**Kick-off: hospital medicine delivery robot**

We are a specialist maker selling through dealers. Their hospital customers want a self-driving robot that takes locked medicine cabinets from the pharmacy to the wards. Today porters push trolleys, and nurses wait for them. The robot must leave a cabinet at a ward and collect another without help. Staff must also be able to move a parked cabinet by hand.

**Load**
- 135 kg of medicines, 205 kg with the cabinet.
- Two compartments of at least 130 litres, one per ward, each opened only by its own ward. The pharmacy needs a way in if the electronics fail.
- A locked door must resist being pulled or twisted open by hand.
- A parked cabinet must keep its locks working for two weeks.

**Building**
- At most 950 mm wide, 1,100 long and 1,650 high, turning on the spot within a 1,400 mm circle.
- Robot and empty cabinet together under 220 kg.
- Ramps to 1:12, sills to 8 mm, smooth floors that may be freshly mopped.
- A litre spilled over the robot must not reach the electrics.

**Duty**
- At least 0.9 m/s, and 9 hours of a normal shift on one charge. It recharges without staff.

**People**
- Patients and visitors walk everywhere. Work to ISO 3691-4.
- A 100 N sideways push at 1,300 mm must not tip over an empty cabinet while the robot moves it.
- After a fault, one person must be able to push the robot aside and free the cabinet, even with the main supply dead.

**Business**
- 200 robots a year, each with one cabinet.
- It is a premium product. Looks and reliability come before the last saving, but tooling has to suit the volume.
- Dealers' fitters must change wheels and battery on site with hand tools.

Processes and suppliers are open.

## Design

**What the load and the ramp ask**

I allow 120 kg for the robot. With 205 kg aboard, 325 kg rolls. A 1:12 ramp pulls back with 325 × 9.81 / 12 = 265 N. On a mopped floor I count on a friction of 0.3, so the driven tyres must carry at least 265 / 0.3 = 880 N. That figure shapes the whole base.

**Under the cabinet, not ahead of it**

A tug is the simplest way to move a wheeled cabinet. For 130 litres a compartment I want a cabinet about 750 mm long, which leaves 350 mm for the tug. Turning about its own axle, it would swing the cabinet's far end 925 mm out, a circle of over 1,850 mm against 1,400. A flat robot wholly under the cabinet turns well, but then every cabinet needs a screen, and the forward sensors look out at shin height.

So I choose an L: a low base 576 × 950 mm, a tower at the front for screen and sensors, and a platform behind it that reverses under the cabinet and lifts it. The cabinet stands on two tube hoops with castors, its legs 720 mm apart, outside the base. The drive axle sits at mid-length. The farthest point is then a stand castor, about 595 mm from the turning centre.

**Keeping the tyres pressed down**

Two driven wheels and four castors on a rigid frame would leave the tyres hanging at the foot of a ramp. Sprung wheels would need 880 N of spring, and the empty robot weighs only 1,180 N, so its castors would hardly touch.

I put each driven wheel on a rocker, 160 mm behind the pivot, with a front castor 212 mm ahead of it. The pivots carry about 1,900 N laden, and about 212/372 of that, 1,080 N, reaches the tyres. That load grows with the payload. The rockers swing 6 degrees one way and 4 the other, to rubber buffers. The ramp takes 3.4.

The arms are milled from 58 mm thick 6061, because bearing seats, gearbox pilot and pivot must be true to each other. The wheel hub runs in two 6205 bearings 32 mm apart. The outer one sees 540 × 72.5 / 32 = 1.2 kN, far below its rating, and the gearbox shaft has little to carry but torque.

Ramp and rolling drag need about 330 N, or 14 N m a wheel. A 400 W servo with a 25:1 gearbox gives 29 N m rated and 86 peak. At 120 rpm the 170 mm wheel runs 1.07 m/s. The gearboxes are right-angled: 280 mm lies between the arms, and two motors of 150 mm in line would already overfill it.

**Lifting 205 kg by 60 mm**

A scissor lift is flat but weak when folded: at 10 degrees it needs 2 kN / tan 10° = 11 kN. I use one 20 × 5 ball screw in the middle and four 20 mm hardened posts, 340 × 490 mm apart. A 100 W servo drives it through 10:1 gearing and a 2:1 belt. The ideal force is 0.32 N m × 20 × 2π / 0.005 m = 8 kN. I limit the drive to 4 kN rated and 6 peak, against 2 kN of cabinet and load. A ball screw runs back, so the motor has a brake.

Switches use 58 of the 60 mm. The stand's castors are carried 26 mm clear of the floor. Lowered, the platform leaves 19 mm under the two locating cones while the robot drives in or out. The cones catch an error of about 10 mm. A steel flag on the cabinet hangs into the rear scanner's plane when the cabinet is parked, and rises out of it when it is carried.

**Two wards, one cabinet**

The cabinet is welded mainly from 1.2 to 2 mm steel sheet, with a divider at half height. Two ward doors open on one side, each with a solenoid latch that stays locked without power. A tall service door opposite has two key locks and reaches both compartments. The doors are 1.5 mm aluminium, and a welded inner pan closes each ward door into a box, since an open skin twists easily. The hinge rods end under the roof, which is screwed on from inside. The cabinet has its own 12 V battery, because it must lock without the robot.

**What 200 a year allows**

Large injection tools would be spread over too few sets. Tower shell, deck cover and roof are vacuum-formed ABS with 3 degrees of draft, then routed or trimmed. Skirts are flat ABS bent hot. The chassis is a welded tub of laser-cut S235, mostly 4 mm thick, its corners rolled. Blocks and posts are milled, turned or sawn from stock, and the few funnels and cups are sintered from nylon powder. Motors, gearboxes, screw, bearings, castors, locks, sensors and battery are bought.

**Wet floors, wires and people**

The deck is a gutter 13 mm deep between its trim, a dam behind the tower and a coaming round the lift. About 0.165 m² of it holds 2 litres, and two hoses drain it through the floor. Arches over the wheels keep spray off the electrics.

Looms climb the tower, and slack loops serve rockers, platform and hoods. Two corner scanners look out of the slit at the waist, and ultrasonic pairs ring the base. Either system can stop the robot. Two stop buttons and the bumper switches drop the contactors.

**Building and servicing it**

Chassis first, then the rockers from above, lift drive, battery and electrics, bumpers and hoods. The deck follows with guides and tower frame, then the lift frame. It is run down once before guides and nut are tightened, so that the posts find their own places. The tower shell closes the robot. With the robot jacked up and both bumpers and hoods off, a wheel is unscrewed through the side wall and drops out through a slot in the floor. The battery slides out sideways with the rear bumper and hood off. A gearmotor needs the deck off, which is workshop work.

**Check against the brief**

The model that follows still lacks the changes asked for below, and they all hold up its release.

- Payload, 205 kg: met by the lift, 4 kN against 2 kN.
- Compartments: met. Over the shelf's area each holds about 510 × 660 × 478 mm, 160 litres.
- Access: the key locks let the pharmacy in, met. Each latch is released by radio, and keeping it to its own ward is up to the software, to be tested.
- Size: met. 992 mm long, up to 1,100 with the bumpers asked for below, and 1,465 high; 855 wide with the stand's castors turned outward, up to 950 once its legs are moved out as asked for below.
- Turning circle: met, about 1,190 mm, up to 1,260 with the legs moved out.
- Mass: estimated at 183 kg, or 190 with the heavier allowances used above. To be weighed. The base's ballast, scanners, bumpers and crank come on top, and all must stay under 220.
- Speed: met, 1.07 m/s.
- Nine hours: 48 V × 35 Ah = 1,680 Wh against 140 W × 9 h = 1,260. Met on that average until a quarter of the capacity has gone, to be confirmed on a ward. With 30 Ah, 3 kg lighter, the robot would need a top-up during the shift once an eighth had gone. The battery's case has 8.3 litres and must hold about 200 Wh in each, to be confirmed with its maker.
- Recharging: two rear contacts do it without staff; docking to be tested.
- Ramps of 1:12: met on a dry floor, 14 N m a wheel against 29. Freshly mopped: missed when climbing. It takes 330 N with the rolling drag. Nose uphill, load moves to the rear castors, and I expect the tyres to grip with about 290. Climbing thus takes a friction of 0.3 × 330 / 290 = 0.34. With something in hand for ballast and for my guesses, they need a tread that reaches 0.4 when wet, to be tested.
- Sills of 8 mm: at the limit forward from rest on a dry floor, to be tested. The front castors need about 540 N and pass there. The rear ones need about 760 N. The drive's pull levers the tyres down to about 1,260 N, so at a friction of 0.6 they grip just that. On a mopped floor even a tread with 0.4 grips with at most 0.4 × 1,260 = 504 N, too little for the front castors: missed from rest. At 0.5 m/s the robot carries 41 J and needs about 10, so it should roll over. Reversing from rest: missed, I expect about 4 mm. Ballast over the rear castors, asked for below, loads them and not the tyres, so forward from rest will then be missed too. Routes that take sills nose first and with a run-up to 0.5 m/s don't settle this, as the robot may have to stop for a person right at a sill. It stays open: larger castors must be worked out, or the buyer asked whether such routes will do.
- Sideways push: met on a level floor, driving straight. Without ballast an empty cabinet weighs 55 kg and tips at 540 × 0.205 / 0.88 = 126 N, and in a bend or on a cross slope little of that margin is left. So a steel bar is welded into each of the stand's two bearers, 15 kg in all: 70 × 9.81 × 0.205 / 0.88 = 160 N. Bends and cross slopes are to be tested.
- Spill: on a level floor the gutter's volume suffices for the deck. Nose down on a 1:12 ramp it holds only about 556 × 98 × 9 mm, 0.5 litre, before water tops the dam, so a higher dam or wider drains must be worked out. Plain slots in the tower's back and bare speaker holes would let water in. The slots are therefore louvres that slope down to the outside. They are pressed inward because the cabinet sits 13 mm behind them, and a collar holds the fan 10 mm in to clear them. The collar's upper wall lies only 1 mm above the mouth of the top louvre, so two of the three behind the fan carry its air. That wall must be cut back by 6 mm between the screws. A waterproof membrane lies behind the speaker holes. To be tested.
- Forced doors: to be tested.
- Parked locks: I expect three to four weeks; to be tested.
- Parked cabinet: it rolls on four castors, two of them braked. Moving it by hand, and leaving and collecting it without help, are to be tested.
- Fault: a key switch with its own battery frees the wheel brakes, or runs the platform down in about 12 s. To be tested, with the pushing force. If the lift's own drive has failed, there is no hand drive to free the cabinet: missed in that case. The screw needs a hand crank that turns it against the brake; how to reach it must be worked out.
- ISO 3691-4: missed so far, and my largest risk. Neither scanners nor ultrasonics are safety-rated, because a rated scanner does not fit the 53 mm slit. Two channels must be shown to be enough. The flush bumpers have no overtravel and only report a touch at creep speed. Rated scanners must go in, with a taller slit; 185 mm of height is free. At front and rear the bumpers must give by more than the stopping distance at creep speed; they can stand out (1,100 − 950) / 2 = 75 mm each, which limits that speed, and the charger must reach in past the rear one. At the sides the stand leaves no room, so its legs must move out; (950 − 855) / 2 = 47 mm a side is free, for bumpers and docking together.
- Service: met for the battery, 130 mm square in a window of 138 × 137. A wheel needs a jack besides hand tools: open, as the buyer must still say whether a hand jack is allowed.
- Cost: not costed.

Two more weak spots remain. Without a cabinet, a forward pull of about 180 N at the tower's top lifts the rear castors, and the body nods onto its buffers. Patients will hold on to it, so ballast over the rear castors must be worked out, with its cost on ramps and sills. And a stand castor turned inward passes the bumper's screw heads by only about 4 mm, less than the cones would catch, so docking has to be accurate until the legs are moved out.

design.py (build123d, millimetres) builds the pieces and their assembly, and ends with product, the parts list, where each made piece names the folder of its shop programs. Its other words: bodies: what moves as one, the first standing still; joins: how the copies of a body hold; joints: a tree, each at 0 in the pose drawn; stops: copies that meet at the end of a range; couples: gears, screws, belts and cables; followers: pushed along until they touch; rolls: how it runs on the floor; cables: drawn only; order: each copy with the way it comes from, and how far; show: about six seconds of the product at work; along: threaded on before the wire is fixed; slings: cloth or cord fast to two bodies; bends: pressed aside as the other moves; carries: the load of its use; yearly: how many are made in a year; spec: the ratings, loads, sizes and flows of such a product; drives: what moves each axis; tools: tool points with their payload. Part 1 of 6:

FILE: design.py
"""Hospital medicine delivery robot: a two-wheel base with a tower and a lifting platform, carrying a cabinet on a castored stand.
It faces -y; the origin lies on the floor between the drive wheels; the platform is raised."""

import collections
import functools
import math

from build123d import *


SIDES = (1, -1)
FRONT, REAR = -1, 1
BOTH = [(sx, sy) for sy in (FRONT, REAR) for sx in SIDES]
PITCH = {3: 0.5, 4: 0.7, 5: 0.8, 6: 1, 8: 1.25, 10: 1.5}
CLEAR = {3: 3.4, 4: 4.5, 5: 5.5, 6: 6.6, 8: 9, 10: 11}
DRAFT, RIM_GAP = 3, 0.2  # the formed covers: their walls, and the room at their trimmed rims
EDGE_BREAK = 0.3  # cut edges of sheet that a hand meets; the flat blanks are brushed on both faces

# ---- base: outside
BASE_X, BASE_Y, BASE_R = 288, 475, 85  # over the sensor band
SPLIT = 0.25  # half the gap between front and rear covers
GROUND, SKIRT_Z, BAND_Z, BASE_TOP = 30, 82, 177, 215
BAND_T, SKIRT_T, BUMPER_T, BUMPER_IN = 1.5, 4, 3, 2
EDGE_T, EDGE_Z, EDGE_X, EDGE_Y, BACKING_Z = 2, (69, 81), 165, 305, 47  # a bumper is screwed over a backing strip, and its upper edge lies on a tape switch
SIDE_PANEL_Z = 128  # the band drops to this along the sides
SIDE_PANEL_Y = {FRONT: (223, 258), REAR: (285, 385)}
SONAR_Z, SONAR_D, SONAR_PAIR, SONAR_X, SONAR_Y, SONAR_CORNER = 194, 10, 18, 146, 320, 30
BUMPER_SCREW_Z, BUMPER_SCREW_X, BUMPER_SCREW_Y = 40, {FRONT: 153, REAR: 195}, (110, 330)
HATCH_X, HATCH_Z, HATCH_SLIT_X = (-140, 16), 68, -9
CHARGER_X, CHARGER_Z, CHARGER_SLANT = 92, (48, 111), 10
CONTACT_L, CONTACT_H, CONTACT_T, CONTACT_Z, CONTACT_SCREW_X = 116, 8, 4, (72, 98), 35
TERMINAL_L, LUG_T, LUG_L = 10, 0.8, 16
STOP_Z, CUP_W, CUP_H, CUP_DEEP, CUP_T, CUP_R = 145, 54, 42, 20, 2, 4
FLAP_W, FLAP_H, FLAP_BODY, FLAP_SCREW_X, FLAP_HINGE_D = 56, 38, (30, 24), 22, 5
BASE_FLAP, CABINET_FLAP = (-129, 61), (-64, 429)
BARREL_SOCKET_D = 14  # the cabinet's flap covers a 24 V barrel socket, which the robot's charging plug can't enter
NECK_X, NECK_Y, NECK_R, NECK_T = 210, 380, 50, 2  # opal wall in the waist slit
LIDAR_AT, LIDAR_D, LIDAR_SCREW_X = (211, -400), 50, 17
LIDAR_LEAD_DROP, LIDAR_LEAD_ANGLE, LIDAR_NOTCH_H, LIDAR_NOTCH_ANGLES = 7, 150, 12, (93, 115)  # a scanner's leads go in through a notch in the opal wall's corner, above its beam

# ---- chassis
PLATE_T, WALL_T, CASTOR_PLATE_T = 4, 4, 6
FLOOR = GROUND + PLATE_T
WALL_IN = BUMPER_IN + BUMPER_T + EDGE_T
TUB_X, TUB_Y, TUB_R = (size - WALL_IN - WALL_T for size in (BASE_X, BASE_Y, BASE_R))
WALL_LOW, WALL_TOP = 112, BASE_TOP - SKIRT_T
BULKHEAD_Y, BULKHEAD_FLANGE, BULKHEAD_TOP_X, SHOULDER_X = 292, 36, 140, (205, 262)
DECK_SCREW_X, DECK_SCREW_Y, HOOD_SCREW_X, HOOD_POST = (-95, 0, 95), 315, 235, (160, 440)
BATTERY_WALL_Y, BATTERY_WALL_Z, RIB_Y, RIB_X, RIB_Z, KEEL_Z = 148, 150, 37, 100, 85, 118
Castor = collections.namedtuple("Castor", "d width height trail sheet plate holes bolt hub race")
BASE_CASTOR, STAND_CASTOR = Castor(100, 30, 125, 30, 3, (100, 85), (80, 60), 8, 38, 60), Castor(75, 25, 100, 30, 2.5, (77, 67), (61.5, 51.5), 6, 32, 50)
CASTOR_AT, CASTOR_WELL, CASTOR_PLATE_X, CASTOR_PLATE_TOP = (180, 372), 174, 125, BASE_CASTOR.height + CASTOR_PLATE_T
CASTOR_WAY = {FRONT: (104, 160), REAR: (80, 84)}  # width and top of the bulkheads' gates for the castor arms and the swivelling wheels
WALL_WINDOW = (190, 66, -172, 154)  # length, height and middle; it lightens the front wall's sides
BATTERY, BATTERY_Y, BATTERY_SCREWS, BATTERY_WINDOW = (490, 130, 130), 222, (514, 80), (138, 137, 12)  # it is unplugged through the +x window and slides out at the other
BATTERY_SOCKET_Y, BATTERY_SOCKET_Z, PLUG_WINDOW = 32, 125, (112, 60)
HAUNCH_Z, HAUNCH_Y = 187, (304, 345, 385)  # the rear wall carries on past the battery's window, just under the side sonars, and slopes down to the castor plates
WHEEL_SLOT, WHEEL_SLOT_X, AXLE_HOLE = (62, 176), 235, 84  # a wheel comes off its pilot and drops out; a key reaches its screws through the wall
ARCH_X, ARCH_Y, ARCH_TOP, ARCH_CORNER, ARCH_FOOT, ARCH_T = (204, 274), 100, 196, 56, 24, 1  # arches and guards keep what the wheels throw off a wet floor from the electrics
GUARD_PLAN, GUARD_H, GUARD_T = [(124, BULKHEAD_Y + PLATE_T + 1), (90, 335), (90, 409), (117, 446)], 76, 1.5
PROP_X, PROP_Y = 169, (-217, 130)  # the props steady the deck behind the tower and between the guides; the front ones stand through the rockers
PROPS = [(sx * PROP_X, y) for y in PROP_Y for sx in SIDES]
TRAY_X, TRAY_Y, TRAY_T, TRAY_POST, TRAY_POSTS = 137, (-284, -48), 4, 100, (112, (-272, -60))
TRAY_Z = FLOOR + TRAY_POST

# ---- drive modules; their own z points out along the axle from the arm's inner face
# Each arm is a rocker with the drive wheel behind its pivot and the front castor ahead, so the payload presses the tyres down and all six wheels follow a ramp.
WHEEL_D, WHEEL_W, TRACK, TREAD_T = 170, 45, 460, 6
AXLE_Z = WHEEL_D / 2
ARM_X, ARM_W, ARM_BOSS, ARM_NECK, ARM_TAIL = 140, 58, 31, 18, 15
PIVOT_Y, NOSE_Y, TAIL_Y = -160, -284, 74  # the pivots lie so far forward that the tyres slide before a hard stop lifts the rear castors
SWING = {FRONT: 6, REAR: 4}  # down to each buffer. A 1:12 ramp takes 3.4 degrees; the rear buffers catch a nodding body with its nose 8 above the floor
ARM_MID = ARM_X + ARM_W / 2
GEAR_SIDE, GEAR_PILOT, GEAR_PCD, GEAR_SHAFT, GEAR_RATIO = 60, 50, 70, 14, 25  # the 60 mm servo flange
GEAR_CORNER, MOTOR_FACE, MOTOR_L = -80, -62, 150
HUB_BEARING, HUB_BEARING_Z = (25, 52, 15), (10, 42)  # 6205
BORE_GROOVE, SHAFT_GROOVE = (55, 2.15), (23.9, 1.3)  # DIN 472 52 x 2, DIN 471 25 x 1.2
KEY_W, KEY_L, KEY_SEAT, KEY_HUB = 5, 20, 3, 2.3  # DIN 6885
WHEEL_MID = TRACK / 2 - ARM_X
WEB_T, HUB_FLANGE, HUB_PILOT, WHEEL_PCD = 8, 60, 30, 46
TREAD_GROOVE, TREAD_KEY, TREAD_KEYS = (4, 2, 13), (8, 4), 12  # width, depth and place; diameter and depth; number
PIN_D, PIN_BUSH, BRACKET_T, BRACKET_SOLE, BRACKET_L, BRACKET_EAR, BRACKET_R, BRACKET_SCREWS = 12, (14, 12, 20), 8, 12, 44, 14, 8.5, (40, 26)
BRACKET_IN = ARM_W / 2 + 1.1
PIN_GROOVE_Z = BRACKET_IN + BRACKET_T + 0.1
PIVOT_RIB_Z = (50, 58, 100)  # under the motor, under the arm, at the wall
CASTOR_ARM_T, CASTOR_ARM_Y, NOSE_SCREWS, NOSE_SPACER_D, PROP_WAY = 12, (-180, -262), (40, 54), 18, (25, 32)  # PROP_WAY: in the swing arm and in the castor arm
NOSE_SPACER_L = BASE_CASTOR.height - AXLE_Z - ARM_NECK
BUFFER_D, BUFFER_H = 25, 20
BUFFER_Y = [round(PIVOT_Y + way * ((AXLE_Z - half - FLOOR - BUFFER_H - 0.2) / math.tan(math.radians(SWING[way])) - BUFFER_D / 2)) for way, half in ((FRONT, ARM_NECK), (REAR, ARM_TAIL))]

# ---- lift
LIFT_Y, STROKE, LEAD = 95, 60, 5
LIFT_SPACER_L, LIFT_SPACER_D, LIFT_SPACER_X, LIFT_SPACER_Y, LIFT_PLATE_T = 55, 18, (-46, 50), 38, 6
LIFT_PLATE_Z = FLOOR + LIFT_SPACER_L
HOUSING_Z, HOUSING_D, HOUSING_L, HOUSING_PCD, HOUSING_SPIGOT, HOUSING_LIP = LIFT_PLATE_Z + LIFT_PLATE_T, 64, 30, 50, 40, 29
SCREW_BEARING, SCREW_D, SCREW_L, JOURNAL_L = (15, 35, 11), 20, 217, 76  # 7202; ball screw 20 x 5
SHOULDER_Z = HOUSING_Z + HOUSING_L
PULLEY_TEETH, PULLEY_L, PULLEY_HUB, PULLEY_TOP, BELT_PITCH, BELT_W, BELT_SPAN = (40, 20), 28, 8, 86, 5, 15, 98.7  # HTD 350-5M-15
LIFT_GEAR_PCD, LIFT_SHAFT, BELT_SLIDE, MOTOR_PLATE, MOTOR_PLATE_SCREWS, PULLEY_WAY = 36, 10, 6, (48, 82), (28, 66), 46
NUT_D, NUT_L, NUT_FLANGE, NUT_FLANGE_T, NUT_PCD, NUT_ANGLES = 36, 51, 58, 10, 47, (0, 45, 135, 180, 225, 315)
FRAME_Z, FRAME_H, CARRIER_L, CARRIER_BORE, CARRIER_PCD = 374, 39, 80, 24, 42
LIFT_ARM_W, LIFT_ARM_X, SPINE_W, POST_X, POST_Y, POST_D = 70, 212, 90, 170, 245, 20
OUTRIGGER_X, OUTRIGGER_D, OUTRIGGER_SPIGOT = 205, 16, 6  # the outer supports, about which a pushed cabinet would have to tip
CARRIER_FLOAT, GUIDE_FLOAT, KEY_WAY = 1.5, 0.8, 7  # nut and guides find their places on the frame before their screws are tightened
CARRIER_WASHER, GUIDE_WASHER = (6.4, 17, 3), (5.3, 10, 1)  # DIN 7349 M6, ISO 7089 M5
BUSH_D, BUSH_L = 23, 25  # ISO 3547 wrapped bush
GUIDE_D, GUIDE_L, GUIDE_FLANGE, GUIDE_FLANGE_T, GUIDE_PCD, GUIDE_ANGLES, GUIDE_RIM = 42, 105, 72, 9, 58, (30, 150, 210, 330), 1
HOOD_X, HOOD_Y, HOOD_R, HOOD_H, HOOD_WALL, HOOD_EDGE, FRAME_POST_X = 228, 300, 45, 67, 3, 6, 110
PAD_Z, PAD_T, PAD_BORE, BOSS_D, BOSS_SPIGOT, POST_SOCKET, COLLAR_D, COLLAR_T, LIFT_BUFFER_T = 420, 4, 36, 50, 36, 18, 40, 6, 3
PAD_R, PAD_LAP, EYE_D, EYE_L, EYE_SEAL = 31, 4.5, 12, 52, (10.5, 24)  # pads and rings are bonded to the hood, and close its holes round bosses, outriggers and sensors
GUIDE_Z = FRAME_Z - STROKE - LIFT_BUFFER_T - GUIDE_L
POST_L = FRAME_Z + POST_SOCKET - GUIDE_Z
CONE_D, CONE_TIP, CONE_L = 34, 8, 13
LIMIT_Z, LIMIT_GAP, LIMIT_BRACKET_Y, EYE_Y, READER_Y = (GUIDE_Z - STROKE - COLLAR_T + 1, GUIDE_Z - 1), 1, 35, 175, -85  # the collar's leading edge passes each switch 1 before its stop

# ---- deck
DECK_Z, DECK_T, TRIM_TOP, TRIM_T = 268, 6, 287, 2
DECK = DECK_Z + DECK_T
DECK_X, DECK_Y, DECK_R, DECK_POST, DECK_WALL, DECK_EDGE = 280, 462, 62, 75, 3.1, 20
DECK_POSTS = [(sx * 246, y) for y in (-250, LIFT_Y, 420) for sx in SIDES]
DECK_WINDOWS = [(200, -361, -335), (260, -184, 150), (240, 175, 265)]  # width, front and back: for cables, and to reach the drives and the lift
# What runs off the platform falls into a gutter: the deck between its trim, a dam behind the tower and a coaming inside the hood's skirt. Two hoses drain it through the floor
COAMING_IN, COAMING_H, DAM_Y = 11, 36, -292
DRAIN_AT, DRAIN_THREAD, DRAIN_BORE, NIPPLE_HEX, NIPPLE_L, HOSE_BORE, HOSE_D, HOSE_JOG, HOSE_BENDS, HOSE_R = (183, -242), 10, 6, (13, 4), 20, 8, 12, 57, (205, 145), 40
LED_BARS = {"side": (560, 201), "end": (260, 371)}  # length and place

# ---- tower
TOWER_FACE, TOWER_BACK, TOWER_TOP, TOWER_R, TOWER_EDGE, TOWER_WALL = -468, -295, 1115, 60, 30, 2.5
SHIRT_DEEP, STEP_DRAFT, STEP_R, WAIST_DRAFT = 4, 50, 6, 70  # the steps are sloped and rounded
SHIRT = TOWER_FACE + SHIRT_DEEP
SHIRT_HALF = [(161, 260), (125, 746, 20), (214, 805, 18), (214, 1086, 40)]  # the floors of the two recesses
WAIST_HALF = [(180, 250), (180, 449), (122.5, 449), (80.5, 409)]
PANEL_HALF = [(153.5, TRIM_TOP + 1), (142, 448), (123, 448), (81, 408)]
CHEVRON_LOW, CHEVRON_HIGH, CHEVRON_T = [(80, 404, 4), (123, 445, 4), (145, 445)], [(144, 462), (115, 462, 6), (74, 421, 4)], 1.5  # the trim over the lower panel's joint
FUNNEL_MOUTH = [(23, 322, 8), (146, 305, 2), (141.5, 373, 2), (23, 340, 8)]
FUNNEL_SLOT, FUNNEL_Z, FUNNEL_TILT, FUNNEL_DEEP, FUNNEL_T = (23, 98, 16), 333, 3, 14, 2.5  # the slots rise outward
FUNNEL_WINDOW = [(151, 298, 4), (145.5, 381, 4)]
OVAL, OVAL_Z, OVAL_DEEP, OVAL_PANE = (142, 66), 486, 6, (60, 50)
BOW_HALF, BOW_WAIST, BOW_Z, BOW_T, BOW_EDGE, BOW_KNOT = [(86, -52, 20), (99, 0, 100), (86, 52, 20)], (8, 28), 723, 6, 4, 10
POD_X, POD_Z, POD_R, POD_RIM, POD_WALL = 213, (790, 1085), 39, 7, 2.2
SCREEN_AT, SCREEN_TILT, BEZEL, BEZEL_R, PICTURE, SCREEN_BODY, VESA = (-456, 973), 28, (360, 208, 6), 16, (298, 168), (320, 170, 22), 75
GRILLE_D, GRILLE_PITCH, GRILLE_TOP, GRILLE_ROWS, GRILLE_X = 3, 9, 417, 9, 190
START_Y, START_D = -400, 19
RELEASE_AT, RELEASE_L = (120, -350), 38  # the brake release's key switch, flush in the tower's top
TOWER_STOP_AT, TOWER_CUP_W, TOWER_CUP_AHEAD, TOWER_CUP_DEEP = (-120, -341), 76, 27, 24  # a second stop button, at hand height, sunk in the tower's top
PROFILE, PROFILE_SLOT, PROFILE_LIP, PROFILE_CORE, UPRIGHT_X, UPRIGHT_L = 30, 8.2, 2.2, 6.8, 165, 786  # 30 x 30 profile, slot 8
UPRIGHT_Y, CROSSBAR_Z = TOWER_BACK - PROFILE / 2, DECK + UPRIGHT_L - 20
GUSSET_T, GUSSET_L, GUSSET_H, GUSSET_FOOT, GUSSET_Z, GUSSET_Y = 3, 72, 110, 30, (35, 92), (-308, -352)
RACK_T, RACK_Z, RACK_SCREW_Z = 4, (395, 1020), (420, 710, 1000)  # the electronics plate
RACK = TOWER_BACK - PROFILE - RACK_T
BACK_T, BACK_SCREW_Z, COVER_BLOCK, COVER_BLOCK_X, FAN_Z, FAN, FAN_HOLES = 2, (400, 700, 1000), 22, 264, 940, (60, 15), 50
LOUVRE_L, LOUVRE_H, LOUVRE_GAP, LOUVRE_PITCH, FAN_IN = 52, 11, 6, 14, 10  # the louvres are pressed inward, and the fan stands clear of them
SENSOR_SHELF, SENSOR_W, SENSOR_LEG, SENSOR_SCREW = -452, 90, 40, (30, -440)
FRONT_LIDAR, DEPTH_CAMERA = (90, 60, 66), (150, 28, 26)
SENSOR_Z = (OVAL_Z - FRONT_LIDAR[2] / 2, BOW_Z - DEPTH_CAMERA[2] / 2)
SPEAKER_AT, SPEAKER_W, SPEAKER_HOLES, SPEAKER_CUT, SPEAKER_FOOT, SPEAKER_T = (210, -425, 385), 52, 42, 47, 26, 3
MEMBRANE_T, MEMBRANE_H = 0.3, 80  # it keeps water out of the speaker holes
POWER_BOARD, POWER_BOARD_AT, LOCK_BOARD, LOCK_BOARD_AT, BOARD_T, BOARD_POST = (150, 110), (70, 590), (120, 80), (-107, 650), 1.6, 10

# ---- cabinet and stand
CAB_X, CAB_Y, CAB_R, CAB_BOTTOM, CAB_TOP = 335, 375, 45, 402, 1465  # CAB_Y: half its length, about LIFT_Y
PANEL_X, PANEL_T, JAMB, JAMB_ANGLE, DOOR_X, SKIN_T = 287, 1.2, 22, 30, 289, 1.5
CAB_FLOOR, CAB_FLOOR_T, DOOR_SPLIT, CEILING_Z = 457, 2, 936, 1415
DIVIDER_Z = DOOR_SPLIT + SKIN_T / 2
DOOR_GAP, DOOR_OPEN = 2, 110
WARD_DOOR_H, SERVICE_DOOR_H = DOOR_SPLIT - CAB_FLOOR - 2 * DOOR_GAP, CEILING_Z - CAB_FLOOR - 2 * DOOR_GAP
ROOF_Z, ROOF_WALL, ROOF_EDGE, ROOF_BOSS = CEILING_Z + PANEL_T + RIM_GAP, 2.6, 40, (240, 290)  # a formed cap, whose seam runs on over the end panels
HINGE_AT, HINGE_D, RIB_T, RIB_X_IN, BUSH_COLLAR, HINGE_BUSH_D, DOOR_PLAY = (303, 361), 8, 3, 306, 12, 12, 3
ROD_L, ROD_DEEP, ROD_SOCKET_D, ROD_SOCKET_L, ROD_SPIGOT = 990, 17, 14, 22, 12  # a rod stands in a blind socket that is welded under the floor
KEEPER_W, KEEPER_STEP, KEEPER_SCREW = 12, 9, 21  # a keeper holds it down, under the roof cap, which is screwed on from inside
PAN_T, PAN_Y, PAN_H = 1, 325, CEILING_Z - DIVIDER_Z - DOOR_PLAY - 2 * (BUSH_COLLAR + RIB_T)  # the pan closes a ward door into a box, so that it can't be twisted open
SIDE_FRAME_Y, SIDE_FRAME_Z, SIDE_FRAME_R = 295, ((497, 895), (980, 1365)), 30  # the windows of the frame that braces the cabinet behind the service door
STRAP_ENDS, STRAP_W, STRAP_T, STRAP_SAG = ((286, 11), (292, 201)), 20, 1.5, 174  # on the lintel and on the door's top rib
EDGE_BAR, SEAL_FOOT, SEAL_H, SEAL_ON_JAMB = (3, 12), (9, 1.5), 7.8, 7.5  # the bar lays the dust seal's lip over by 0.5, with about 1 N a ward door
LATCH_AT, LATCH, BOLT, EJECT, GROMMET_D = (274.5, -298.5), (27, 55, 28), 10, 10, 10
DUCT_X, DUCT_W, DUCT_TOP, DUCT_H, LEAD_Z = 268, 24, 9, 4.8, 2.4  # a ramped steel duct takes each latch's lead across its threshold
RISER_X, RISER_Y, RISER_T, RISER_FOOT = (262.5, 281), 349, 1, 7  # the leads climb behind a cover at the rear jamb
AERIAL, AERIAL_AT, AERIAL_LEAD = (46, 14), (180, 322), (271, 363)  # under the plastic roof, outside the steel
ANGLE_X, ANGLE_LEG, TAG, SLEEVE_D = 235, 22, (30, 3), 12
KEY_LOCK_Y, KEY_LOCK_Z, CAM_L, CAM_GRIP, CAM_T, CAM_SQUARE = -277, (510, 1345), 35, 16.2, 2, 8
VENT_D, VENT_PITCH, VENT_COLUMNS, VENT_ROWS, VENT_Z = 3, 18, 28, 14, 487
FLAG_W, FLAG_T, FLAG_Z, FLAG_SCREW_X, FLAG_SCREW_Z = 52, 5, (252, 459), 18, (411, 448)
SHELF_Z, SHELF_X, SHELF_Y, SHELF_T, SHELF_LIP, LEDGE_W, LEDGE_X, SHELF_SCREW = (725, 1175), 255, 335, 1, 20, 62, 240, (200, 324)
BAY_X, BAY_Y, BAY_TOP, BAY_T, BAY_FOOT, BAY_SCREW_X = 257, 330, 698, 1, 20, 180
LEG_X, LEG_Y, TUBE_D, TUBE_WALL, HOOP_R, RAIL_D, RAIL_Z, RAIL_SHORT = 360, 291, 32, 2, 64, 30, 152, 8
FOOT, FOOT_Z, SADDLE_D, SADDLE_X = (82, 78, 5), 127, TUBE_D + 0.5, LEG_Y + 0.2
HOOP_Z = CAB_FLOOR - CAB_FLOOR_T - TUBE_D / 2
BEARER_W, BEARER_T, BEARER_X, BEARER_SLOT, CABINET_BOLT_X = 80, 3, 182, (124, 44, 140), 240
BALLAST, BALLAST_WAY = (60, 540, 30), 14  # a bar in each bearer steadies the empty cabinet; the cones' screws go in through its holes
PEDAL_AT, PEDAL_L, PEDAL_W, PEDAL_DOWN = (26, -18), 40, 24, 25  # the front castors' brakes; short, so that they swivel clear of the robot
STAND_FORKS = (215, -25, 0, 0)

# ---- boxed electrical units with a fixing ear at each end: length, width, height, cooling fins
UNITS = {"Servo drive": (118, 34, 76, 3), "Contactor": (44, 40, 58, 0), "Converter": (100, 74, 32, 8), "Safety controller": (120, 45, 76, 0), "Inertial sensor": (36, 36, 15, 0),
         "Main fuse": (60, 26, 24, 0), "Main switch": (48, 40, 34, 0), "Sonar controller": (110, 60, 24, 0), "Computer": (140, 130, 52, 12), "Radio switch": (110, 80, 28, 0),
         "Amplifier": (80, 56, 22, 6), "Tag reader": (64, 56, 22, 0), "Lock battery": (130, 34, 66, 0),
         "Brake release unit": (110, 60, 50, 0), "Precharge unit": (70, 40, 30, 4), "Charge module": (90, 56, 30, 6), "Braking resistor": (60, 30, 24, 4)}
EAR, EAR_T = 14, 2

# ---- where the plugs stand on the two boards
POWER_PLUGS = {"supply": (-54, -44), "safety": (-32, -44), "light 1": (-12, -44), "light 2": (0, -44), "light 3": (12, -44), "light 4": (24, -44), "platform": (42, -44), "lidar": (59, -44),
               "computer": (-54, 44), "radio": (-10, 44), "screen": (3, 44), "amplifier": (16, 44), "fan": (29, 44), "button": (42, 44), "usb": (57, 44)}
LOCK_PLUGS = {"battery": (-40, -31), "latch 1": (-12, -31), "latch 2": (10, -31), "charge": (-42, 32), "aerial": (19, 25)}

# ---- standard screws: head diameter, head height, key
HEADS = {"ISO4762": {3: (5.5, 3, 2.5), 4: (7, 4, 3), 5: (8.5, 5, 4), 6: (10, 6, 5), 8: (13, 8, 6)},
         "ISO7380": {3: (5.7, 1.65, 2), 4: (7.6, 2.2, 2.5), 5: (9.5, 2.75, 3), 6: (10.5, 3.3, 4), 8: (14, 4.4, 5)}, "TAPPING": {4.2: (8, 3.1, 2.5)}}
NUTS = {6: (10, 7), 8: (13, 9.2)}  # ISO 7040: across flats, height
CLINCH = {3: (4.2, 6.3, 1.5), 4: (5.4, 7.9, 2), 5: (6.4, 8.7, 2), 6: (8.7, 11, 4)}  # shank, body, height


# ================================================================ sketches and places

X, Y, Z = Vector(1, 0, 0), Vector(0, 1, 0), Vector(0, 0, 1)
LOW, HIGH = (Align.CENTER, Align.CENTER, Align.MIN), (Align.CENTER, Align.CENTER, Align.MAX)
CUT = Mode.SUBTRACT


def tan(degrees):
    return math.tan(math.radians(degrees))


def polar(radius, degrees):
    return radius * math.cos(math.radians(degrees)), radius * math.sin(math.radians(degrees))


def at(x, y, z, up=Z, along=None):
    """A place whose z points along up."""
    return Plane((x, y, z), x_dir=along or (Y if abs(up.X) > 0.99 else X - up * up.X), z_dir=up).location


def level(z):
    return Plane.XY.offset(z)


def facing(y):
    """The plane of x and z at y; it looks to the front."""
    return Plane.XZ.offset(-y)


def on_circle(pcd, z, angles=(45, 135, 225, 315), up=Z):
    return [at(*polar(pcd / 2, a), z, up) for a in angles]


def on_grid(dx, dy, z, up=Z):
    return [at(sx * dx / 2, sy * dy / 2, z, up) for sx, sy in BOTH]


def each(outer, inner):
    return [a * b for a in outer for b in inner]


def put(piece, places):
    return [place * piece for place in places]


def corners(points):
    """Each corner of a polygon, with its radius and the ways in and out."""
    spots = [Vector(p[0], p[1]) for p in points]
    return [(v, p[2] if len(p) > 2 else 0, (v - spots[k - 1]).normalized(), (spots[(k + 1) % len(spots)] - v).normalized()) for k, (p, v) in enumerate(zip(points, spots))]


def outline(*points):
    """A face through (x, y) or (x, y, corner radius), anticlockwise."""
    runs = []
    for v, r, a, b in corners(points):
        half = math.radians(a.get_angle(b)) / 2
        runs.append((v - a * r * math.tan(half), v + (b - a).normalized() * r * (1 / math.cos(half) - 1), v + b * r * math.tan(half)) if r else (v, None, v))
    edges = []
    for (start, mid, end), (onward, _, _) in zip(runs, runs[1:] + runs[:1]):
        edges += [Edge.make_three_point_arc(start, mid, end)] if mid is not None else []
        edges += [Edge.make_line(end, onward)] if (onward - end).length > 1e-6 else []
    return Face(Wire(edges))


def inset(points, d):
    """The corners of an anticlockwise outline, moved in by d."""
    moved = [(v + Z.cross(a + b) * d / (1 + a.dot(b)), r and r - math.copysign(d, a.cross(b).Z)) for v, r, a, b in corners(points)]
    return [(v.X, v.Y, max(r, 0)) for v, r in moved]


def mirrored(half):
    """An outline's corners from those of its +x half, given upward."""
    return [*half, *[(-p[0], *p[1:]) for p in half[::-1]]]


def oblong(half_x, half_y, r=0, x=0, y=0):
    return [(x + sx * half_x, y + sy * half_y, r) for sx, sy in ((1, -1), (1, 1), (-1, 1), (-1, -1))]


def strip(t, r, *points):
    """The section of a bent sheet with inside radius r; the metal lies to the left of the points."""
    near, far = [], []
    for k, (v, _, a, b) in enumerate(corners(points)):
        a, b = (b, b) if k == 0 else (a, a) if k == len(points) - 1 else (a, b)
        turn, other = a.cross(b).Z, v + Z.cross(a + b) * t / (1 + a.dot(b))
        near.append((v.X, v.Y, 0 if a == b else r + t * (turn > 0)))
        far.append((other.X, other.Y, 0 if a == b else r + t * (turn < 0)))
    return outline(*near, *far[::-1])


def channel(width, height, t):
    return strip(t, t, (-width / 2, height), (-width / 2, 0), (width / 2, 0), (width / 2, height))


def holes(d, places, depth=12):
    with Locations(*places):
        Hole(d / 2, depth)


def break_edges(sheet, t, size):
    """Breaks a sheet's cut edges on both faces; with a size of 0 it stays as the laser leaves it."""
    if size:
        cut_faces = [face for face in sheet.faces() if any(abs(edge.length - t) < 0.01 for edge in face.edges())]
        on_skin = {edge for face in sheet.faces() if face not in cut_faces for edge in face.edges()}
        chamfer([edge for face in cut_faces for edge in face.edges() if edge in on_skin], size)


def perforated(sheet, d, places, edge):
    """A sheet with a field of small holes, whose outer mouths are broken."""
    section = outline((0, -5), (d / 2, -5), (d / 2, -edge), (d / 2 + edge + 1, 1), (0, 1))
    return sheet.cut(*put(Solid.revolve(Plane.XZ * section, 360, Axis.Z), places))


def blind_holes(d, places, depth):
    """Tapped holes: the thread, and the tap drill's hole three pitches deeper."""
    with Locations(*places):
        Cylinder(d / 2, depth, align=HIGH, mode=CUT)
        Cylinder((d - PITCH[d]) / 2, depth + 3 * PITCH[d], align=HIGH, mode=CUT)


def turned(profile):
    """Revolves a profile of (radius, z) about z."""
    revolve(Plane.XZ * outline(*profile), Axis.Z)


def sleeve(bore, d, length, edge=0.5):
    """The profile of a plain ring with broken edges."""
    r, outer = bore / 2, d / 2
    return [(r + edge, 0), (outer - edge, 0), (outer, edge), (outer, length - edge), (outer - edge, length), (r + edge, length), (r, length - edge), (r, edge)]


def wrap(x, y, r, t, end, start=SPLIT):
    """The plan of a strip that runs round one end: half width x, out to y, outside radius r."""
    return strip(t, r - t, (end * x, end * start), (end * x, end * y), (-end * x, end * y), (-end * x, end * start))


def base_wrap(inward, t, end, start=SPLIT):
    return wrap(BASE_X - inward, BASE_Y - inward, BASE_R - inward, t, end, start)


def tray(plan, z, height, edge, wall=0, draft=DRAFT, below=0):
    """The body of an upturned formed tray; with a wall, the room inside it."""
    with BuildPart() as body:
        extrude(level(z - below) * outline(*inset(plan, wall - below * tan(draft))), height + below - wall, taper=draft)
        fillet(body.edges().group_by(Axis.Z)[-1], edge - wall)
    return body.part


# ---- where things sit

HALF_TURN = [Location(), Rot(0, 0, 180)]
CABINET = Pos(0, LIFT_Y, 0)  # the platform and the cabinet are drawn about this


def sonar_places(end):
    cx, cy, half = BASE_X - BASE_R, BASE_Y - BASE_R, SONAR_PAIR / 2
    places = [at(x + s * half, end * BASE_Y, SONAR_Z, Y * end) for x in (-SONAR_X, 0, SONAR_X) for s in SIDES]
    for sx in SIDES:
        ways = [polar(1, SONAR_CORNER + s * math.degrees(half / BASE_R)) for s in SIDES]
        places += [at(sx * (cx + BASE_R * u), end * (cy + BASE_R * v), SONAR_Z, Vector(sx * u, end * v, 0)) for v, u in ways]
        places += [at(sx * BASE_X, end * SONAR_Y + s * half, SONAR_Z, X * sx) for s in SIDES]
    return places


def bumper_screws(end):
    places = [at(k * BUMPER_SCREW_X[end], end * (BASE_Y - BUMPER_IN), BUMPER_SCREW_Z, Y * end) for k in (-1, 0, 1)]
    return places + [at(sx * (BASE_X - BUMPER_IN), end * y, BUMPER_SCREW_Z, X * sx) for sx in SIDES for y in BUMPER_SCREW_Y]


def unit_screws(name, places):
    return each(places, [Pos(s * (UNITS[name][0] + EAR) / 2, 0, EAR_T) for s in SIDES])


def board_holes(size):
    return on_grid(size[0] - 10, size[1] - 10, 0)


def grille_places(sx):
    """The speaker holes: a patch of staggered rows that runs round the tower's corner."""
    flat, places = tower_x(TOWER_FACE) - TOWER_R * tan(45 - DRAFT / 2), []
    for row in range(GRILLE_ROWS):
        for k in range(GRILLE_ROWS - row // 2):
            s = GRILLE_X + (k + row / 2) * GRILLE_PITCH
            v, u = polar(1, math.degrees(max(s - flat, 0) / TOWER_R))
            places.append(at(sx * (min(s, flat) + TOWER_R * u), TOWER_FACE + TOWER_R * (1 - v), GRILLE_TOP - row * (GRILLE_PITCH - 1), Vector(sx * u, -v, 0)))
    return places


def tower_x(y):
    return DECK_X - (TOWER_BACK - y) * tan(DRAFT)


def tower_z(y):
    return TOWER_TOP - (TOWER_BACK - y) * tan(DRAFT)


def castor_screws(castor):
    return on_grid(*castor.holes, -castor.sheet, -Z)


def either_side(z):
    """The places of a flat piece that is drawn for the +x side and turned over for the other."""
    return [Pos(0, 0, z) * Rot(0, turn, 0) for turn in (0, 180)]


BASE_CASTORS = [Pos(sx * CASTOR_AT[0], sy * CASTOR_AT[1], BASE_CASTOR.height) for sx, sy in BOTH]
HOOD_POSTS = [Pos(sx * HOOD_POST[0], sy * HOOD_POST[1], CASTOR_PLATE_TOP) for sx, sy in BOTH]
HOOD_SCREWS = [Pos(sx * x, y, BASE_TOP) for x, y in ((HOOD_SCREW_X, DECK_SCREW_Y), HOOD_POST) for sx in SIDES]
DECK_SCREWS = [Pos(x, DECK_SCREW_Y, DECK) for x in DECK_SCREW_X]
BATTERY_BOLTS = each([Pos(0, BATTERY_Y, FLOOR)], on_grid(*BATTERY_SCREWS, 3))
PROP_FEET = [Pos(x, y, FLOOR) for x, y in PROPS]
ARCHES = [Pos(sx * sum(ARCH_X) / 2, 0, FLOOR) for sx in SIDES]
ARCH_SCREWS = [Pos(0, sy * (ARCH_Y + ARCH_FOOT / 2 + 1), ARCH_T) for sy in SIDES]
DRAINS = [turn * Pos(*DRAIN_AT, 0) for turn in (Location(), Pos(0, 2 * DRAIN_AT[1]) * Rot(0, 0, 180))]
TRAY_FEET = [Pos(sx * TRAY_POSTS[0], y, FLOOR) for y in TRAY_POSTS[1] for sx in SIDES]
CHARGER_SCREWS = [at(sx * (CONTACT_L / 2 + 13), BASE_Y - 4.5, sum(CONTACT_Z) / 2, Y) for sx in SIDES]
CONTACTS = [at(0, BASE_Y - WALL_IN + 2, z, Y) for z in CONTACT_Z]
CONTACT_SCREWS = each(CONTACTS, [at(sx * CONTACT_SCREW_X, 0, -2, -Z) for sx in SIDES])
TERMINALS = each(CONTACTS, [at(0, 0, 0, -Z)])
LUGS = each(TERMINALS, [Pos(0, 0, TERMINAL_L)])
EDGE_LEADS = [at(30, -TUB_Y - WALL_T, sum(EDGE_Z) / 2, Y), *[at(sx * (TUB_X + WALL_T), EDGE_Y + 15, sum(EDGE_Z) / 2, -X * sx) for sx in SIDES]]
STOP_PANEL = at(0, BASE_Y - BAND_T - CUP_DEEP, STOP_Z, Y)
FLAPS = [at(BASE_FLAP[0], BASE_Y - BUMPER_IN, BASE_FLAP[1], Y), at(CABINET_FLAP[0], LIFT_Y + CAB_Y, CABINET_FLAP[1], Y)]
FLAP_SCREWS = [Pos(sx * FLAP_SCREW_X, 0, 2) for sx in SIDES]

AXLES = [at(sx * ARM_X, 0, AXLE_Z, X * sx) for sx in SIDES]
PIVOTS = [at(sx * ARM_MID, PIVOT_Y, AXLE_Z, X) for sx in SIDES]
BRACKETS = [Pos(sx * ARM_MID, PIVOT_Y, FLOOR) for sx in SIDES]
BRACKET_BOLTS = on_grid(*BRACKET_SCREWS, -PLATE_T, -Z)
PIVOT_RIBS = [Pos(0, PIVOT_Y + s * (BRACKET_L + PLATE_T + 1) / 2, 0) * turn for turn in HALF_TURN for s in SIDES]
BUFFERS = [Pos(sx * ARM_MID, y, FLOOR) for sx in SIDES for y in BUFFER_Y]
NOSE_SPACERS = each([Pos(sx * ARM_MID, PROP_Y[0], AXLE_Z + ARM_NECK) for sx in SIDES], on_grid(*NOSE_SCREWS, 0))
GEAR_SCREWS = on_circle(GEAR_PCD, ARM_W)
WHEEL_SCREWS = on_circle(WHEEL_PCD, WHEEL_MID + WEB_T / 2)

LIFT_SPACERS = [Pos(x, sy * LIFT_SPACER_Y, 0) for x in LIFT_SPACER_X for sy in SIDES]
LIFT_MOTOR = Pos(BELT_SPAN, LIFT_Y, HOUSING_Z + PLATE_T)
MOTOR_PLATE_BOLTS = on_grid(*MOTOR_PLATE_SCREWS, 0)
POSTS = [Pos(sx * POST_X, sy * POST_Y, 0) for sx, sy in BOTH]
GUIDES = each([CABINET * Pos(0, 0, GUIDE_Z)], POSTS)
GUIDE_SCREWS = on_circle(GUIDE_PCD, DECK + GUIDE_FLANGE_T - GUIDE_Z, GUIDE_ANGLES)
OUTRIGGERS = on_grid(2 * OUTRIGGER_X, 2 * POST_Y, FRAME_Z + PLATE_T)
FRAME_POSTS = on_grid(2 * FRAME_POST_X, 2 * POST_Y, FRAME_Z + PLATE_T)
LIMIT_BRACKET = Pos(POST_X, LIFT_Y - POST_Y + LIMIT_BRACKET_Y, 0)
LIMIT_SCREWS = [Pos(sx * 8, 18, DECK) for sx in SIDES]
EYES = [Pos(0, sy * EYE_Y, FRAME_Z) for sy in SIDES]
LIDARS = each(HALF_TURN, [Pos(*LIDAR_AT, DECK_Z)])
LIDAR_SCREWS = [Pos(sx * LIDAR_SCREW_X, 0, DECK_T) for sx in SIDES]
LIDAR_LEAD = at(0, 0, -LIDAR_LEAD_DROP, Vector(*polar(1, LIDAR_LEAD_ANGLE)), Z) * Pos(0, 0, LIDAR_D / 2)

SCREEN = at(0, *SCREEN_AT, Vector(0, *polar(1, 180 - SCREEN_TILT)))
START = at(0, START_Y, tower_z(START_Y), Vector(0, *polar(1, 90 + DRAFT)))
RELEASE_KEY = at(*RELEASE_AT, tower_z(RELEASE_AT[1]), START.z_axis.direction)
TOWER_STOP = at(*TOWER_STOP_AT, tower_z(TOWER_STOP_AT[1]), START.z_axis.direction) * Pos(0, 0, -TOWER_CUP_DEEP)
STOP_PANELS = [STOP_PANEL, TOWER_STOP]
UPRIGHTS = [Pos(sx * UPRIGHT_X, UPRIGHT_Y, DECK) for sx in SIDES]
GUSSETS = [Pos(sx * UPRIGHT_X + PROFILE / 2, 0, DECK) for sx in SIDES]
GUSSET_WEB = [at(GUSSET_T, UPRIGHT_Y, z, X, Z) for z in GUSSET_Z]
GUSSET_SOLE = [Pos(GUSSET_FOOT - 10, y, GUSSET_T) for y in GUSSET_Y]
RACK_SCREWS = [at(sx * UPRIGHT_X, RACK, z, -Y, Z) for sx in SIDES for z in RACK_SCREW_Z]
BACK_SCREWS = [at(sx * UPRIGHT_X, TOWER_BACK + BACK_T, z, Y, Z) for sx in SIDES for z in BACK_SCREW_Z]
COVER_BLOCKS = [at(sx * COVER_BLOCK_X, TOWER_BACK, z, Y, X * sx) for sx in SIDES for z in BACK_SCREW_Z]
FAN_PLACE = at(0, TOWER_BACK - FAN_IN, FAN_Z, -Y)
FAN_SCREWS = each([FAN_PLACE], on_grid(FAN_HOLES, FAN_HOLES, -BACK_T - FAN_IN, -Z))
LOUVRES = [(x, z + LOUVRE_H / 2 + k * LOUVRE_PITCH) for columns, z in (((0,), FAN_Z), ((-70, 0, 70), BACK_SCREW_Z[0] + 30)) for x in columns for k in (-1, 0, 1)]  # the top edge of each
SENSOR_BRACKETS = [Pos(0, 0, z) for z in SENSOR_Z]
SENSOR_LEG_SCREWS = [at(sx * SENSOR_SCREW[0], RACK - RACK_T, 12 - SENSOR_LEG, -Y) for sx in SIDES]
SENSOR_SCREWS = [at(sx * SENSOR_SCREW[0], SENSOR_SCREW[1], -RACK_T, -Z) for sx in SIDES]
SPEAKERS = [Pos(sx * SPEAKER_AT[0], SPEAKER_AT[1], DECK) for sx in SIDES]
SPEAKER_FACE = at(0, 0, SPEAKER_AT[2] - DECK, -Y)
SPEAKER_SCREWS = each([SPEAKER_FACE], on_grid(SPEAKER_HOLES, SPEAKER_HOLES, 1))
SPEAKER_FEET = [Pos(sx * 15, 9 - SPEAKER_FOOT, SPEAKER_T) for sx in SIDES]
POWER_POSTS = each([at(POWER_BOARD_AT[0], RACK, POWER_BOARD_AT[1], -Y)], board_holes(POWER_BOARD))

TRAY_TOP = TRAY_Z + TRAY_T
ON_FLOOR = {"Main fuse": [Pos(40, 350, FLOOR)], "Main switch": [Pos(-55, -438, FLOOR)], "Brake release unit": [Pos(0, -364, FLOOR)], "Precharge unit": [Pos(42, -430, FLOOR)],
            "Charge module": [Pos(0, 405, FLOOR)], "Braking resistor": [at(-110, LIFT_Y, FLOOR, Z, Y)]}
ON_HOODS = {"Sonar controller": [at(0, end * 404, WALL_TOP, -Z) for end in (FRONT, REAR)]}  # each comes off with its hood and its sonars
ON_TRAY = {"Servo drive": [at(x, -185, TRAY_TOP, Z, Y) for x in (-28, -74, -120)], "Contactor": [Pos(x, -238, TRAY_TOP) for x in (27, 101)], "Converter": [Pos(72, -160, TRAY_TOP)],
           "Safety controller": [Pos(-30, -75, TRAY_TOP)], "Inertial sensor": [Pos(82, -85, TRAY_TOP)]}
ON_RACK = {"Computer": [at(-80, RACK, 592, -Y, Z)], "Radio switch": [at(-80, RACK, 790, -Y)], "Amplifier": [at(90, RACK, 790, -Y)]}
ON_SPINE = {"Tag reader": [at(0, READER_Y, FRAME_Z + PLATE_T, Z, Y)]}
ON_CABINET_FLOOR = {"Lock battery": [Pos(110, BAY_Y + 22, CAB_FLOOR)]}

FEET = [Pos(sx * LEG_X, LIFT_Y + sy * LEG_Y, FOOT_Z) for sx, sy in BOTH]
CONES = [CABINET * POSTS[k] * Pos(0, 0, PAD_Z) for k in (0, 3)]
CABINET_BOLTS = [Pos(sx * CABINET_BOLT_X, sy * LEG_Y, CAB_FLOOR) for sx, sy in BOTH]
DOOR_RODS = [Pos(sx * HINGE_AT[0], HINGE_AT[1], CAB_FLOOR) for sx in SIDES]
ROD_KEEPERS = each(DOOR_RODS, [Pos(0, 0, CEILING_Z + PANEL_T - CAB_FLOOR)])
KEEPER_SCREWS = each(ROD_KEEPERS, [Pos(0, -KEEPER_SCREW, PANEL_T)])
DOORS = [(1, CAB_FLOOR, DIVIDER_Z - SKIN_T), (1, DIVIDER_Z, CEILING_Z), (-1, CAB_FLOOR, CEILING_Z)]  # side, sill and lintel of each
RIBS = [(sx, z, up) for sx, low, high in DOORS for z, up in ((low + BUSH_COLLAR + RIB_T / 2, 1), (high - DOOR_PLAY - BUSH_COLLAR - RIB_T / 2, -1))]
STRAP_DROP = DOOR_PLAY + BUSH_COLLAR + RIB_T
LINTEL_EYES, RIB_EYES = ([Pos(sx * x, y, high - drop) for sx, _, high in DOORS] for (x, y), drop in zip(STRAP_ENDS, (0, STRAP_DROP)))
LATCHES = [Pos(*LATCH_AT, z) for z in (CAB_FLOOR, DIVIDER_Z)]
THRESHOLDS = [Pos(0, 0, sill) for _, sill, _ in DOORS[:2]]
LATCH_SCREWS = [Pos(-LATCH[0] / 2 - 6, y, 1.5) for y in (23, LATCH[1] - 7)]
KEY_LOCKS = [at(-CAB_X, LIFT_Y + KEY_LOCK_Y, z, -X, -Y) for z in KEY_LOCK_Z]
FLAG_SCREWS = [at(sx * FLAG_SCREW_X, CAB_Y + FLAG_T, z, Y) for z in FLAG_SCREW_Z for sx in SIDES]
SHELF_SCREWS = on_grid(2 * SHELF_SCREW[0], 2 * SHELF_SCREW[1], SHELF_T)
BAY_SCREWS = [Pos(sx * BAY_SCREW_X, BAY_Y - BAY_FOOT / 2 - 1, CAB_FLOOR + BAY_T) for sx in SIDES]
LOCK_POSTS = each([at(LOCK_BOARD_AT[0], BAY_Y, LOCK_BOARD_AT[1], Y, -X)], board_holes(LOCK_BOARD))
GROMMETS = [Pos(CABINET_FLAP[0], CAB_Y - 16, CAB_FLOOR), Pos(*AERIAL_LEAD, CEILING_Z + PANEL_T)]  # for the charging and aerial leads
ROOF_BOSSES = on_grid(2 * ROOF_BOSS[0], 2 * ROOF_BOSS[1], CEILING_Z + PANEL_T)


def screws_of(units):
    return [screw for name, places in units.items() for screw in unit_screws(name, places)]


# ================================================================ base covers


def charger_shape(gap=0):
    low, high = CHARGER_Z
    return inset(mirrored([(CHARGER_X, low, 3), (CHARGER_X - CHARGER_SLANT, high, 8)]), -gap)

def bumper(end):
    with BuildPart() as part:
        extrude(level(GROUND) * base_wrap(BUMPER_IN, BUMPER_T, end), SKIRT_Z - GROUND)
        holes(CLEAR[4], bumper_screws(end))
        if end == FRONT:
            extrude(facing(-TUB_Y) * outline(*mirrored([((HATCH_X[1] - HATCH_X[0]) / 2, 0), ((HATCH_X[1] - HATCH_X[0]) / 2, HATCH_Z, 6)])).moved(Pos(sum(HATCH_X) / 2, 0)), 20, mode=CUT)
        else:
            extrude(facing(BASE_Y) * outline(*charger_shape(0.5)), 20, mode=CUT)
            with Locations(FLAPS[0]):
                Box(FLAP_BODY[0] + 1, FLAP_BODY[1] + 1, 20, mode=CUT)
            holes(CLEAR[4], each(FLAPS[:1], FLAP_SCREWS))
    return part.part


def make_front_bumper():
    return bumper(FRONT)


def make_rear_bumper():
    return bumper(REAR)


def backing(end):
    flap_x = BASE_FLAP[0]
    with BuildPart() as part:
        extrude(level(GROUND) * base_wrap(WALL_IN - EDGE_T, EDGE_T, end), BACKING_Z - GROUND)
        if end == REAR:  # it rises behind the charging socket
            extrude(facing(TUB_Y + WALL_T) * outline(*oblong(FLAP_W / 2 + 2, (SKIRT_Z - GROUND) / 2, 0, flap_x, (SKIRT_Z + GROUND) / 2)), -EDGE_T)
            with Locations(FLAPS[0]):
                Box(FLAP_BODY[0] + 1, FLAP_BODY[1] + 1, 20, mode=CUT)
            holes(CLEAR[4], each(FLAPS[:1], FLAP_SCREWS))
        holes(CLEAR[4], bumper_screws(end))
    return part.part


def make_front_backing():
    return backing(FRONT)


def make_rear_backing():
    return backing(REAR)


def make_switch_hatch():
    left, right = HATCH_X[0] + 1, HATCH_X[1] - 1
    with BuildPart() as part:
        face = facing(BUMPER_IN + BUMPER_T - BASE_Y)
        extrude(face * outline((left, GROUND), (right, GROUND), (right, HATCH_Z - 1, 5), (left, HATCH_Z - 1, 5)), BUMPER_T)
        extrude(face * outline(*oblong(0.75, HATCH_Z - BACKING_Z, 0.7, HATCH_SLIT_X, HATCH_Z)), BUMPER_T, mode=CUT)  # the flap bends open beside its screwed tab
        holes(CLEAR[4], bumper_screws(FRONT)[1:2])
    return part.part


def skirt(end):
    with BuildPart() as part:
        extrude(level(SKIRT_Z) * base_wrap(BAND_T, SKIRT_T, end), WALL_TOP - SKIRT_Z)
        holes(SONAR_D + 0.3, sonar_places(end))
        if end == REAR:
            (low_x, low, _), (high_x, high, r) = charger_shape(0.5)[:2]
            shoulder = low_x + (high_x - low_x) * (SKIRT_Z - low) / (high - low)
            extrude(facing(BASE_Y) * outline(*mirrored([(shoulder + 20, low), (shoulder + 20, SKIRT_Z), (shoulder, SKIRT_Z, r), (high_x, high, r)])), 20, mode=CUT)
            extrude(facing(BASE_Y) * outline(*oblong(CUP_W / 2, CUP_H / 2, CUP_R, y=STOP_Z)), 20, mode=CUT)
    return part.part


def make_front_skirt():
    return skirt(FRONT)


def make_rear_skirt():
    return skirt(REAR)


def band(end, edge):
    low, high = SIDE_PANEL_Y[end]
    under = [(0, SIDE_PANEL_Z), (0, GROUND), (BASE_Y + 1, GROUND), (BASE_Y + 1, BAND_Z), (high, BAND_Z, 12), (low, SIDE_PANEL_Z, 12)]
    with BuildPart() as part:
        extrude(level(SIDE_PANEL_Z) * base_wrap(0, BAND_T, end), BASE_TOP - SIDE_PANEL_Z)
        extrude(Plane((0, 0, 0), Y * end, X * end) * outline(*under), BASE_X + 1, both=True, mode=CUT)
        break_edges(part, BAND_T, edge)
        holes(SONAR_D + 0.3, sonar_places(end))
    return part.part


def make_front_band(edge=EDGE_BREAK):
    return band(FRONT, edge)


def make_rear_band(edge=EDGE_BREAK):
    return band(REAR, edge)


def make_base_top():
    x, y, r, lap = BASE_X - BAND_T, BASE_Y - BAND_T, BASE_R - BAND_T, 8
    with BuildPart() as part:
        extrude(level(WALL_TOP) * outline(*mirrored([(x, SPLIT), (x, y, r)])), SKIRT_T)
        extrude(level(WALL_TOP) * outline(*inset(oblong(NECK_X, NECK_Y, NECK_R), lap)), SKIRT_T, mode=CUT)
        holes(CLEAR[4], HOOD_SCREWS)
    return part.part


def make_diffuser():
    with BuildPart() as part:
        extrude(level(BASE_TOP + 1) * wrap(NECK_X, NECK_Y, NECK_R, NECK_T, REAR), DECK_Z - BASE_TOP - 1)  # it hangs from the deck; the hoods slide off under it
        notch = outline((0, 0), *[polar(2 * NECK_R, angle) for angle in LIDAR_NOTCH_ANGLES])
        extrude(Pos(NECK_R - NECK_X, NECK_Y - NECK_R, DECK_Z) * notch, -LIDAR_NOTCH_H, mode=CUT)
    return part.part


def make_charging_block():
    with BuildPart() as part:
        extrude(facing(BASE_Y) * outline(*charger_shape()), WALL_IN)
        with BuildSketch(facing(BASE_Y)):
            with Locations(*[(0, z) for z in CONTACT_Z]):
                SlotOverall(CONTACT_L + CONTACT_H + 1, CONTACT_H + 0.4)
        extrude(amount=WALL_IN - 2, mode=CUT)
        holes(CLEAR[4], CONTACT_SCREWS + CHARGER_SCREWS)
        holes(9, TERMINALS)  # the terminal posts bear on the copper itself
        with Locations(*CHARGER_SCREWS):
            Cylinder(4, WALL_IN, align=LOW, mode=CUT)
    return part.part


def make_charging_contact():
    with BuildPart() as part:
        Box(CONTACT_L, CONTACT_H, CONTACT_T, align=LOW)
        holes(4, [Pos(k * CONTACT_SCREW_X, 0) for k in (-1, 0, 1)])
    return part.part


def stop_cup(mouth, deep, wall):
    with BuildPart() as part:
        extrude(level(-CUP_T) * outline(*inset(mouth, -CUP_T)), deep + CUP_T - wall)
        extrude(level(deep - wall - CUP_T) * outline(*inset(mouth, -8)), CUP_T)  # bonding flange
        extrude(outline(*mouth), deep, mode=CUT)
        Hole(22.3 / 2)  # IEC 60947 panel hole
    return part.part


def make_stop_cup():
    return stop_cup(oblong(CUP_W / 2, CUP_H / 2, CUP_R), CUP_DEEP, SKIRT_T)


# ================================================================ deck covers

TOWER_PLAN = [(-DECK_X, TOWER_BACK), (-tower_x(TOWER_FACE), TOWER_FACE), (tower_x(TOWER_FACE), TOWER_FACE), (DECK_X, TOWER_BACK)]
DECK_PLAN = mirrored([(DECK_X, TOWER_BACK - 30, DECK_EDGE + 10), (DECK_X, DECK_Y, DECK_R)])
HOOD_PLAN = oblong(HOOD_X, HOOD_Y, HOOD_R)
HOOD_TOP = FRAME_Z + FRAME_H + HOOD_WALL
ROOF_PLAN = oblong(CAB_X, CAB_Y, CAB_R)


def make_front_trim(edge=EDGE_BREAK):
    with BuildPart() as part:
        extrude(level(DECK_Z) * strip(TRIM_T, TOWER_R - TRIM_T, *TOWER_PLAN), TRIM_TOP - DECK_Z)
        break_edges(part, TRIM_T, edge)
    return part.part


def make_rear_trim(edge=EDGE_BREAK):
    with BuildPart() as part:
        extrude(level(DECK_Z) * wrap(DECK_X, DECK_Y, DECK_R, TRIM_T, REAR, TOWER_BACK + 2 * SPLIT), TRIM_TOP - DECK_Z)
        break_edges(part, TRIM_T, edge)
    return part.part


def deck_body(wall=0, below=0):
    return tray(DECK_PLAN, TRIM_TOP + RIM_GAP, DECK + DECK_POST + DECK_WALL - TRIM_TOP - RIM_GAP, DECK_EDGE, wall, below=below)


DECK_OPENING = inset(oblong(HOOD_X, HOOD_Y, HOOD_R, y=LIFT_Y), -3)
DECK_COVER_SCREWS = [Pos(x, y, DECK + DECK_POST + DECK_WALL) for x, y in DECK_POSTS]
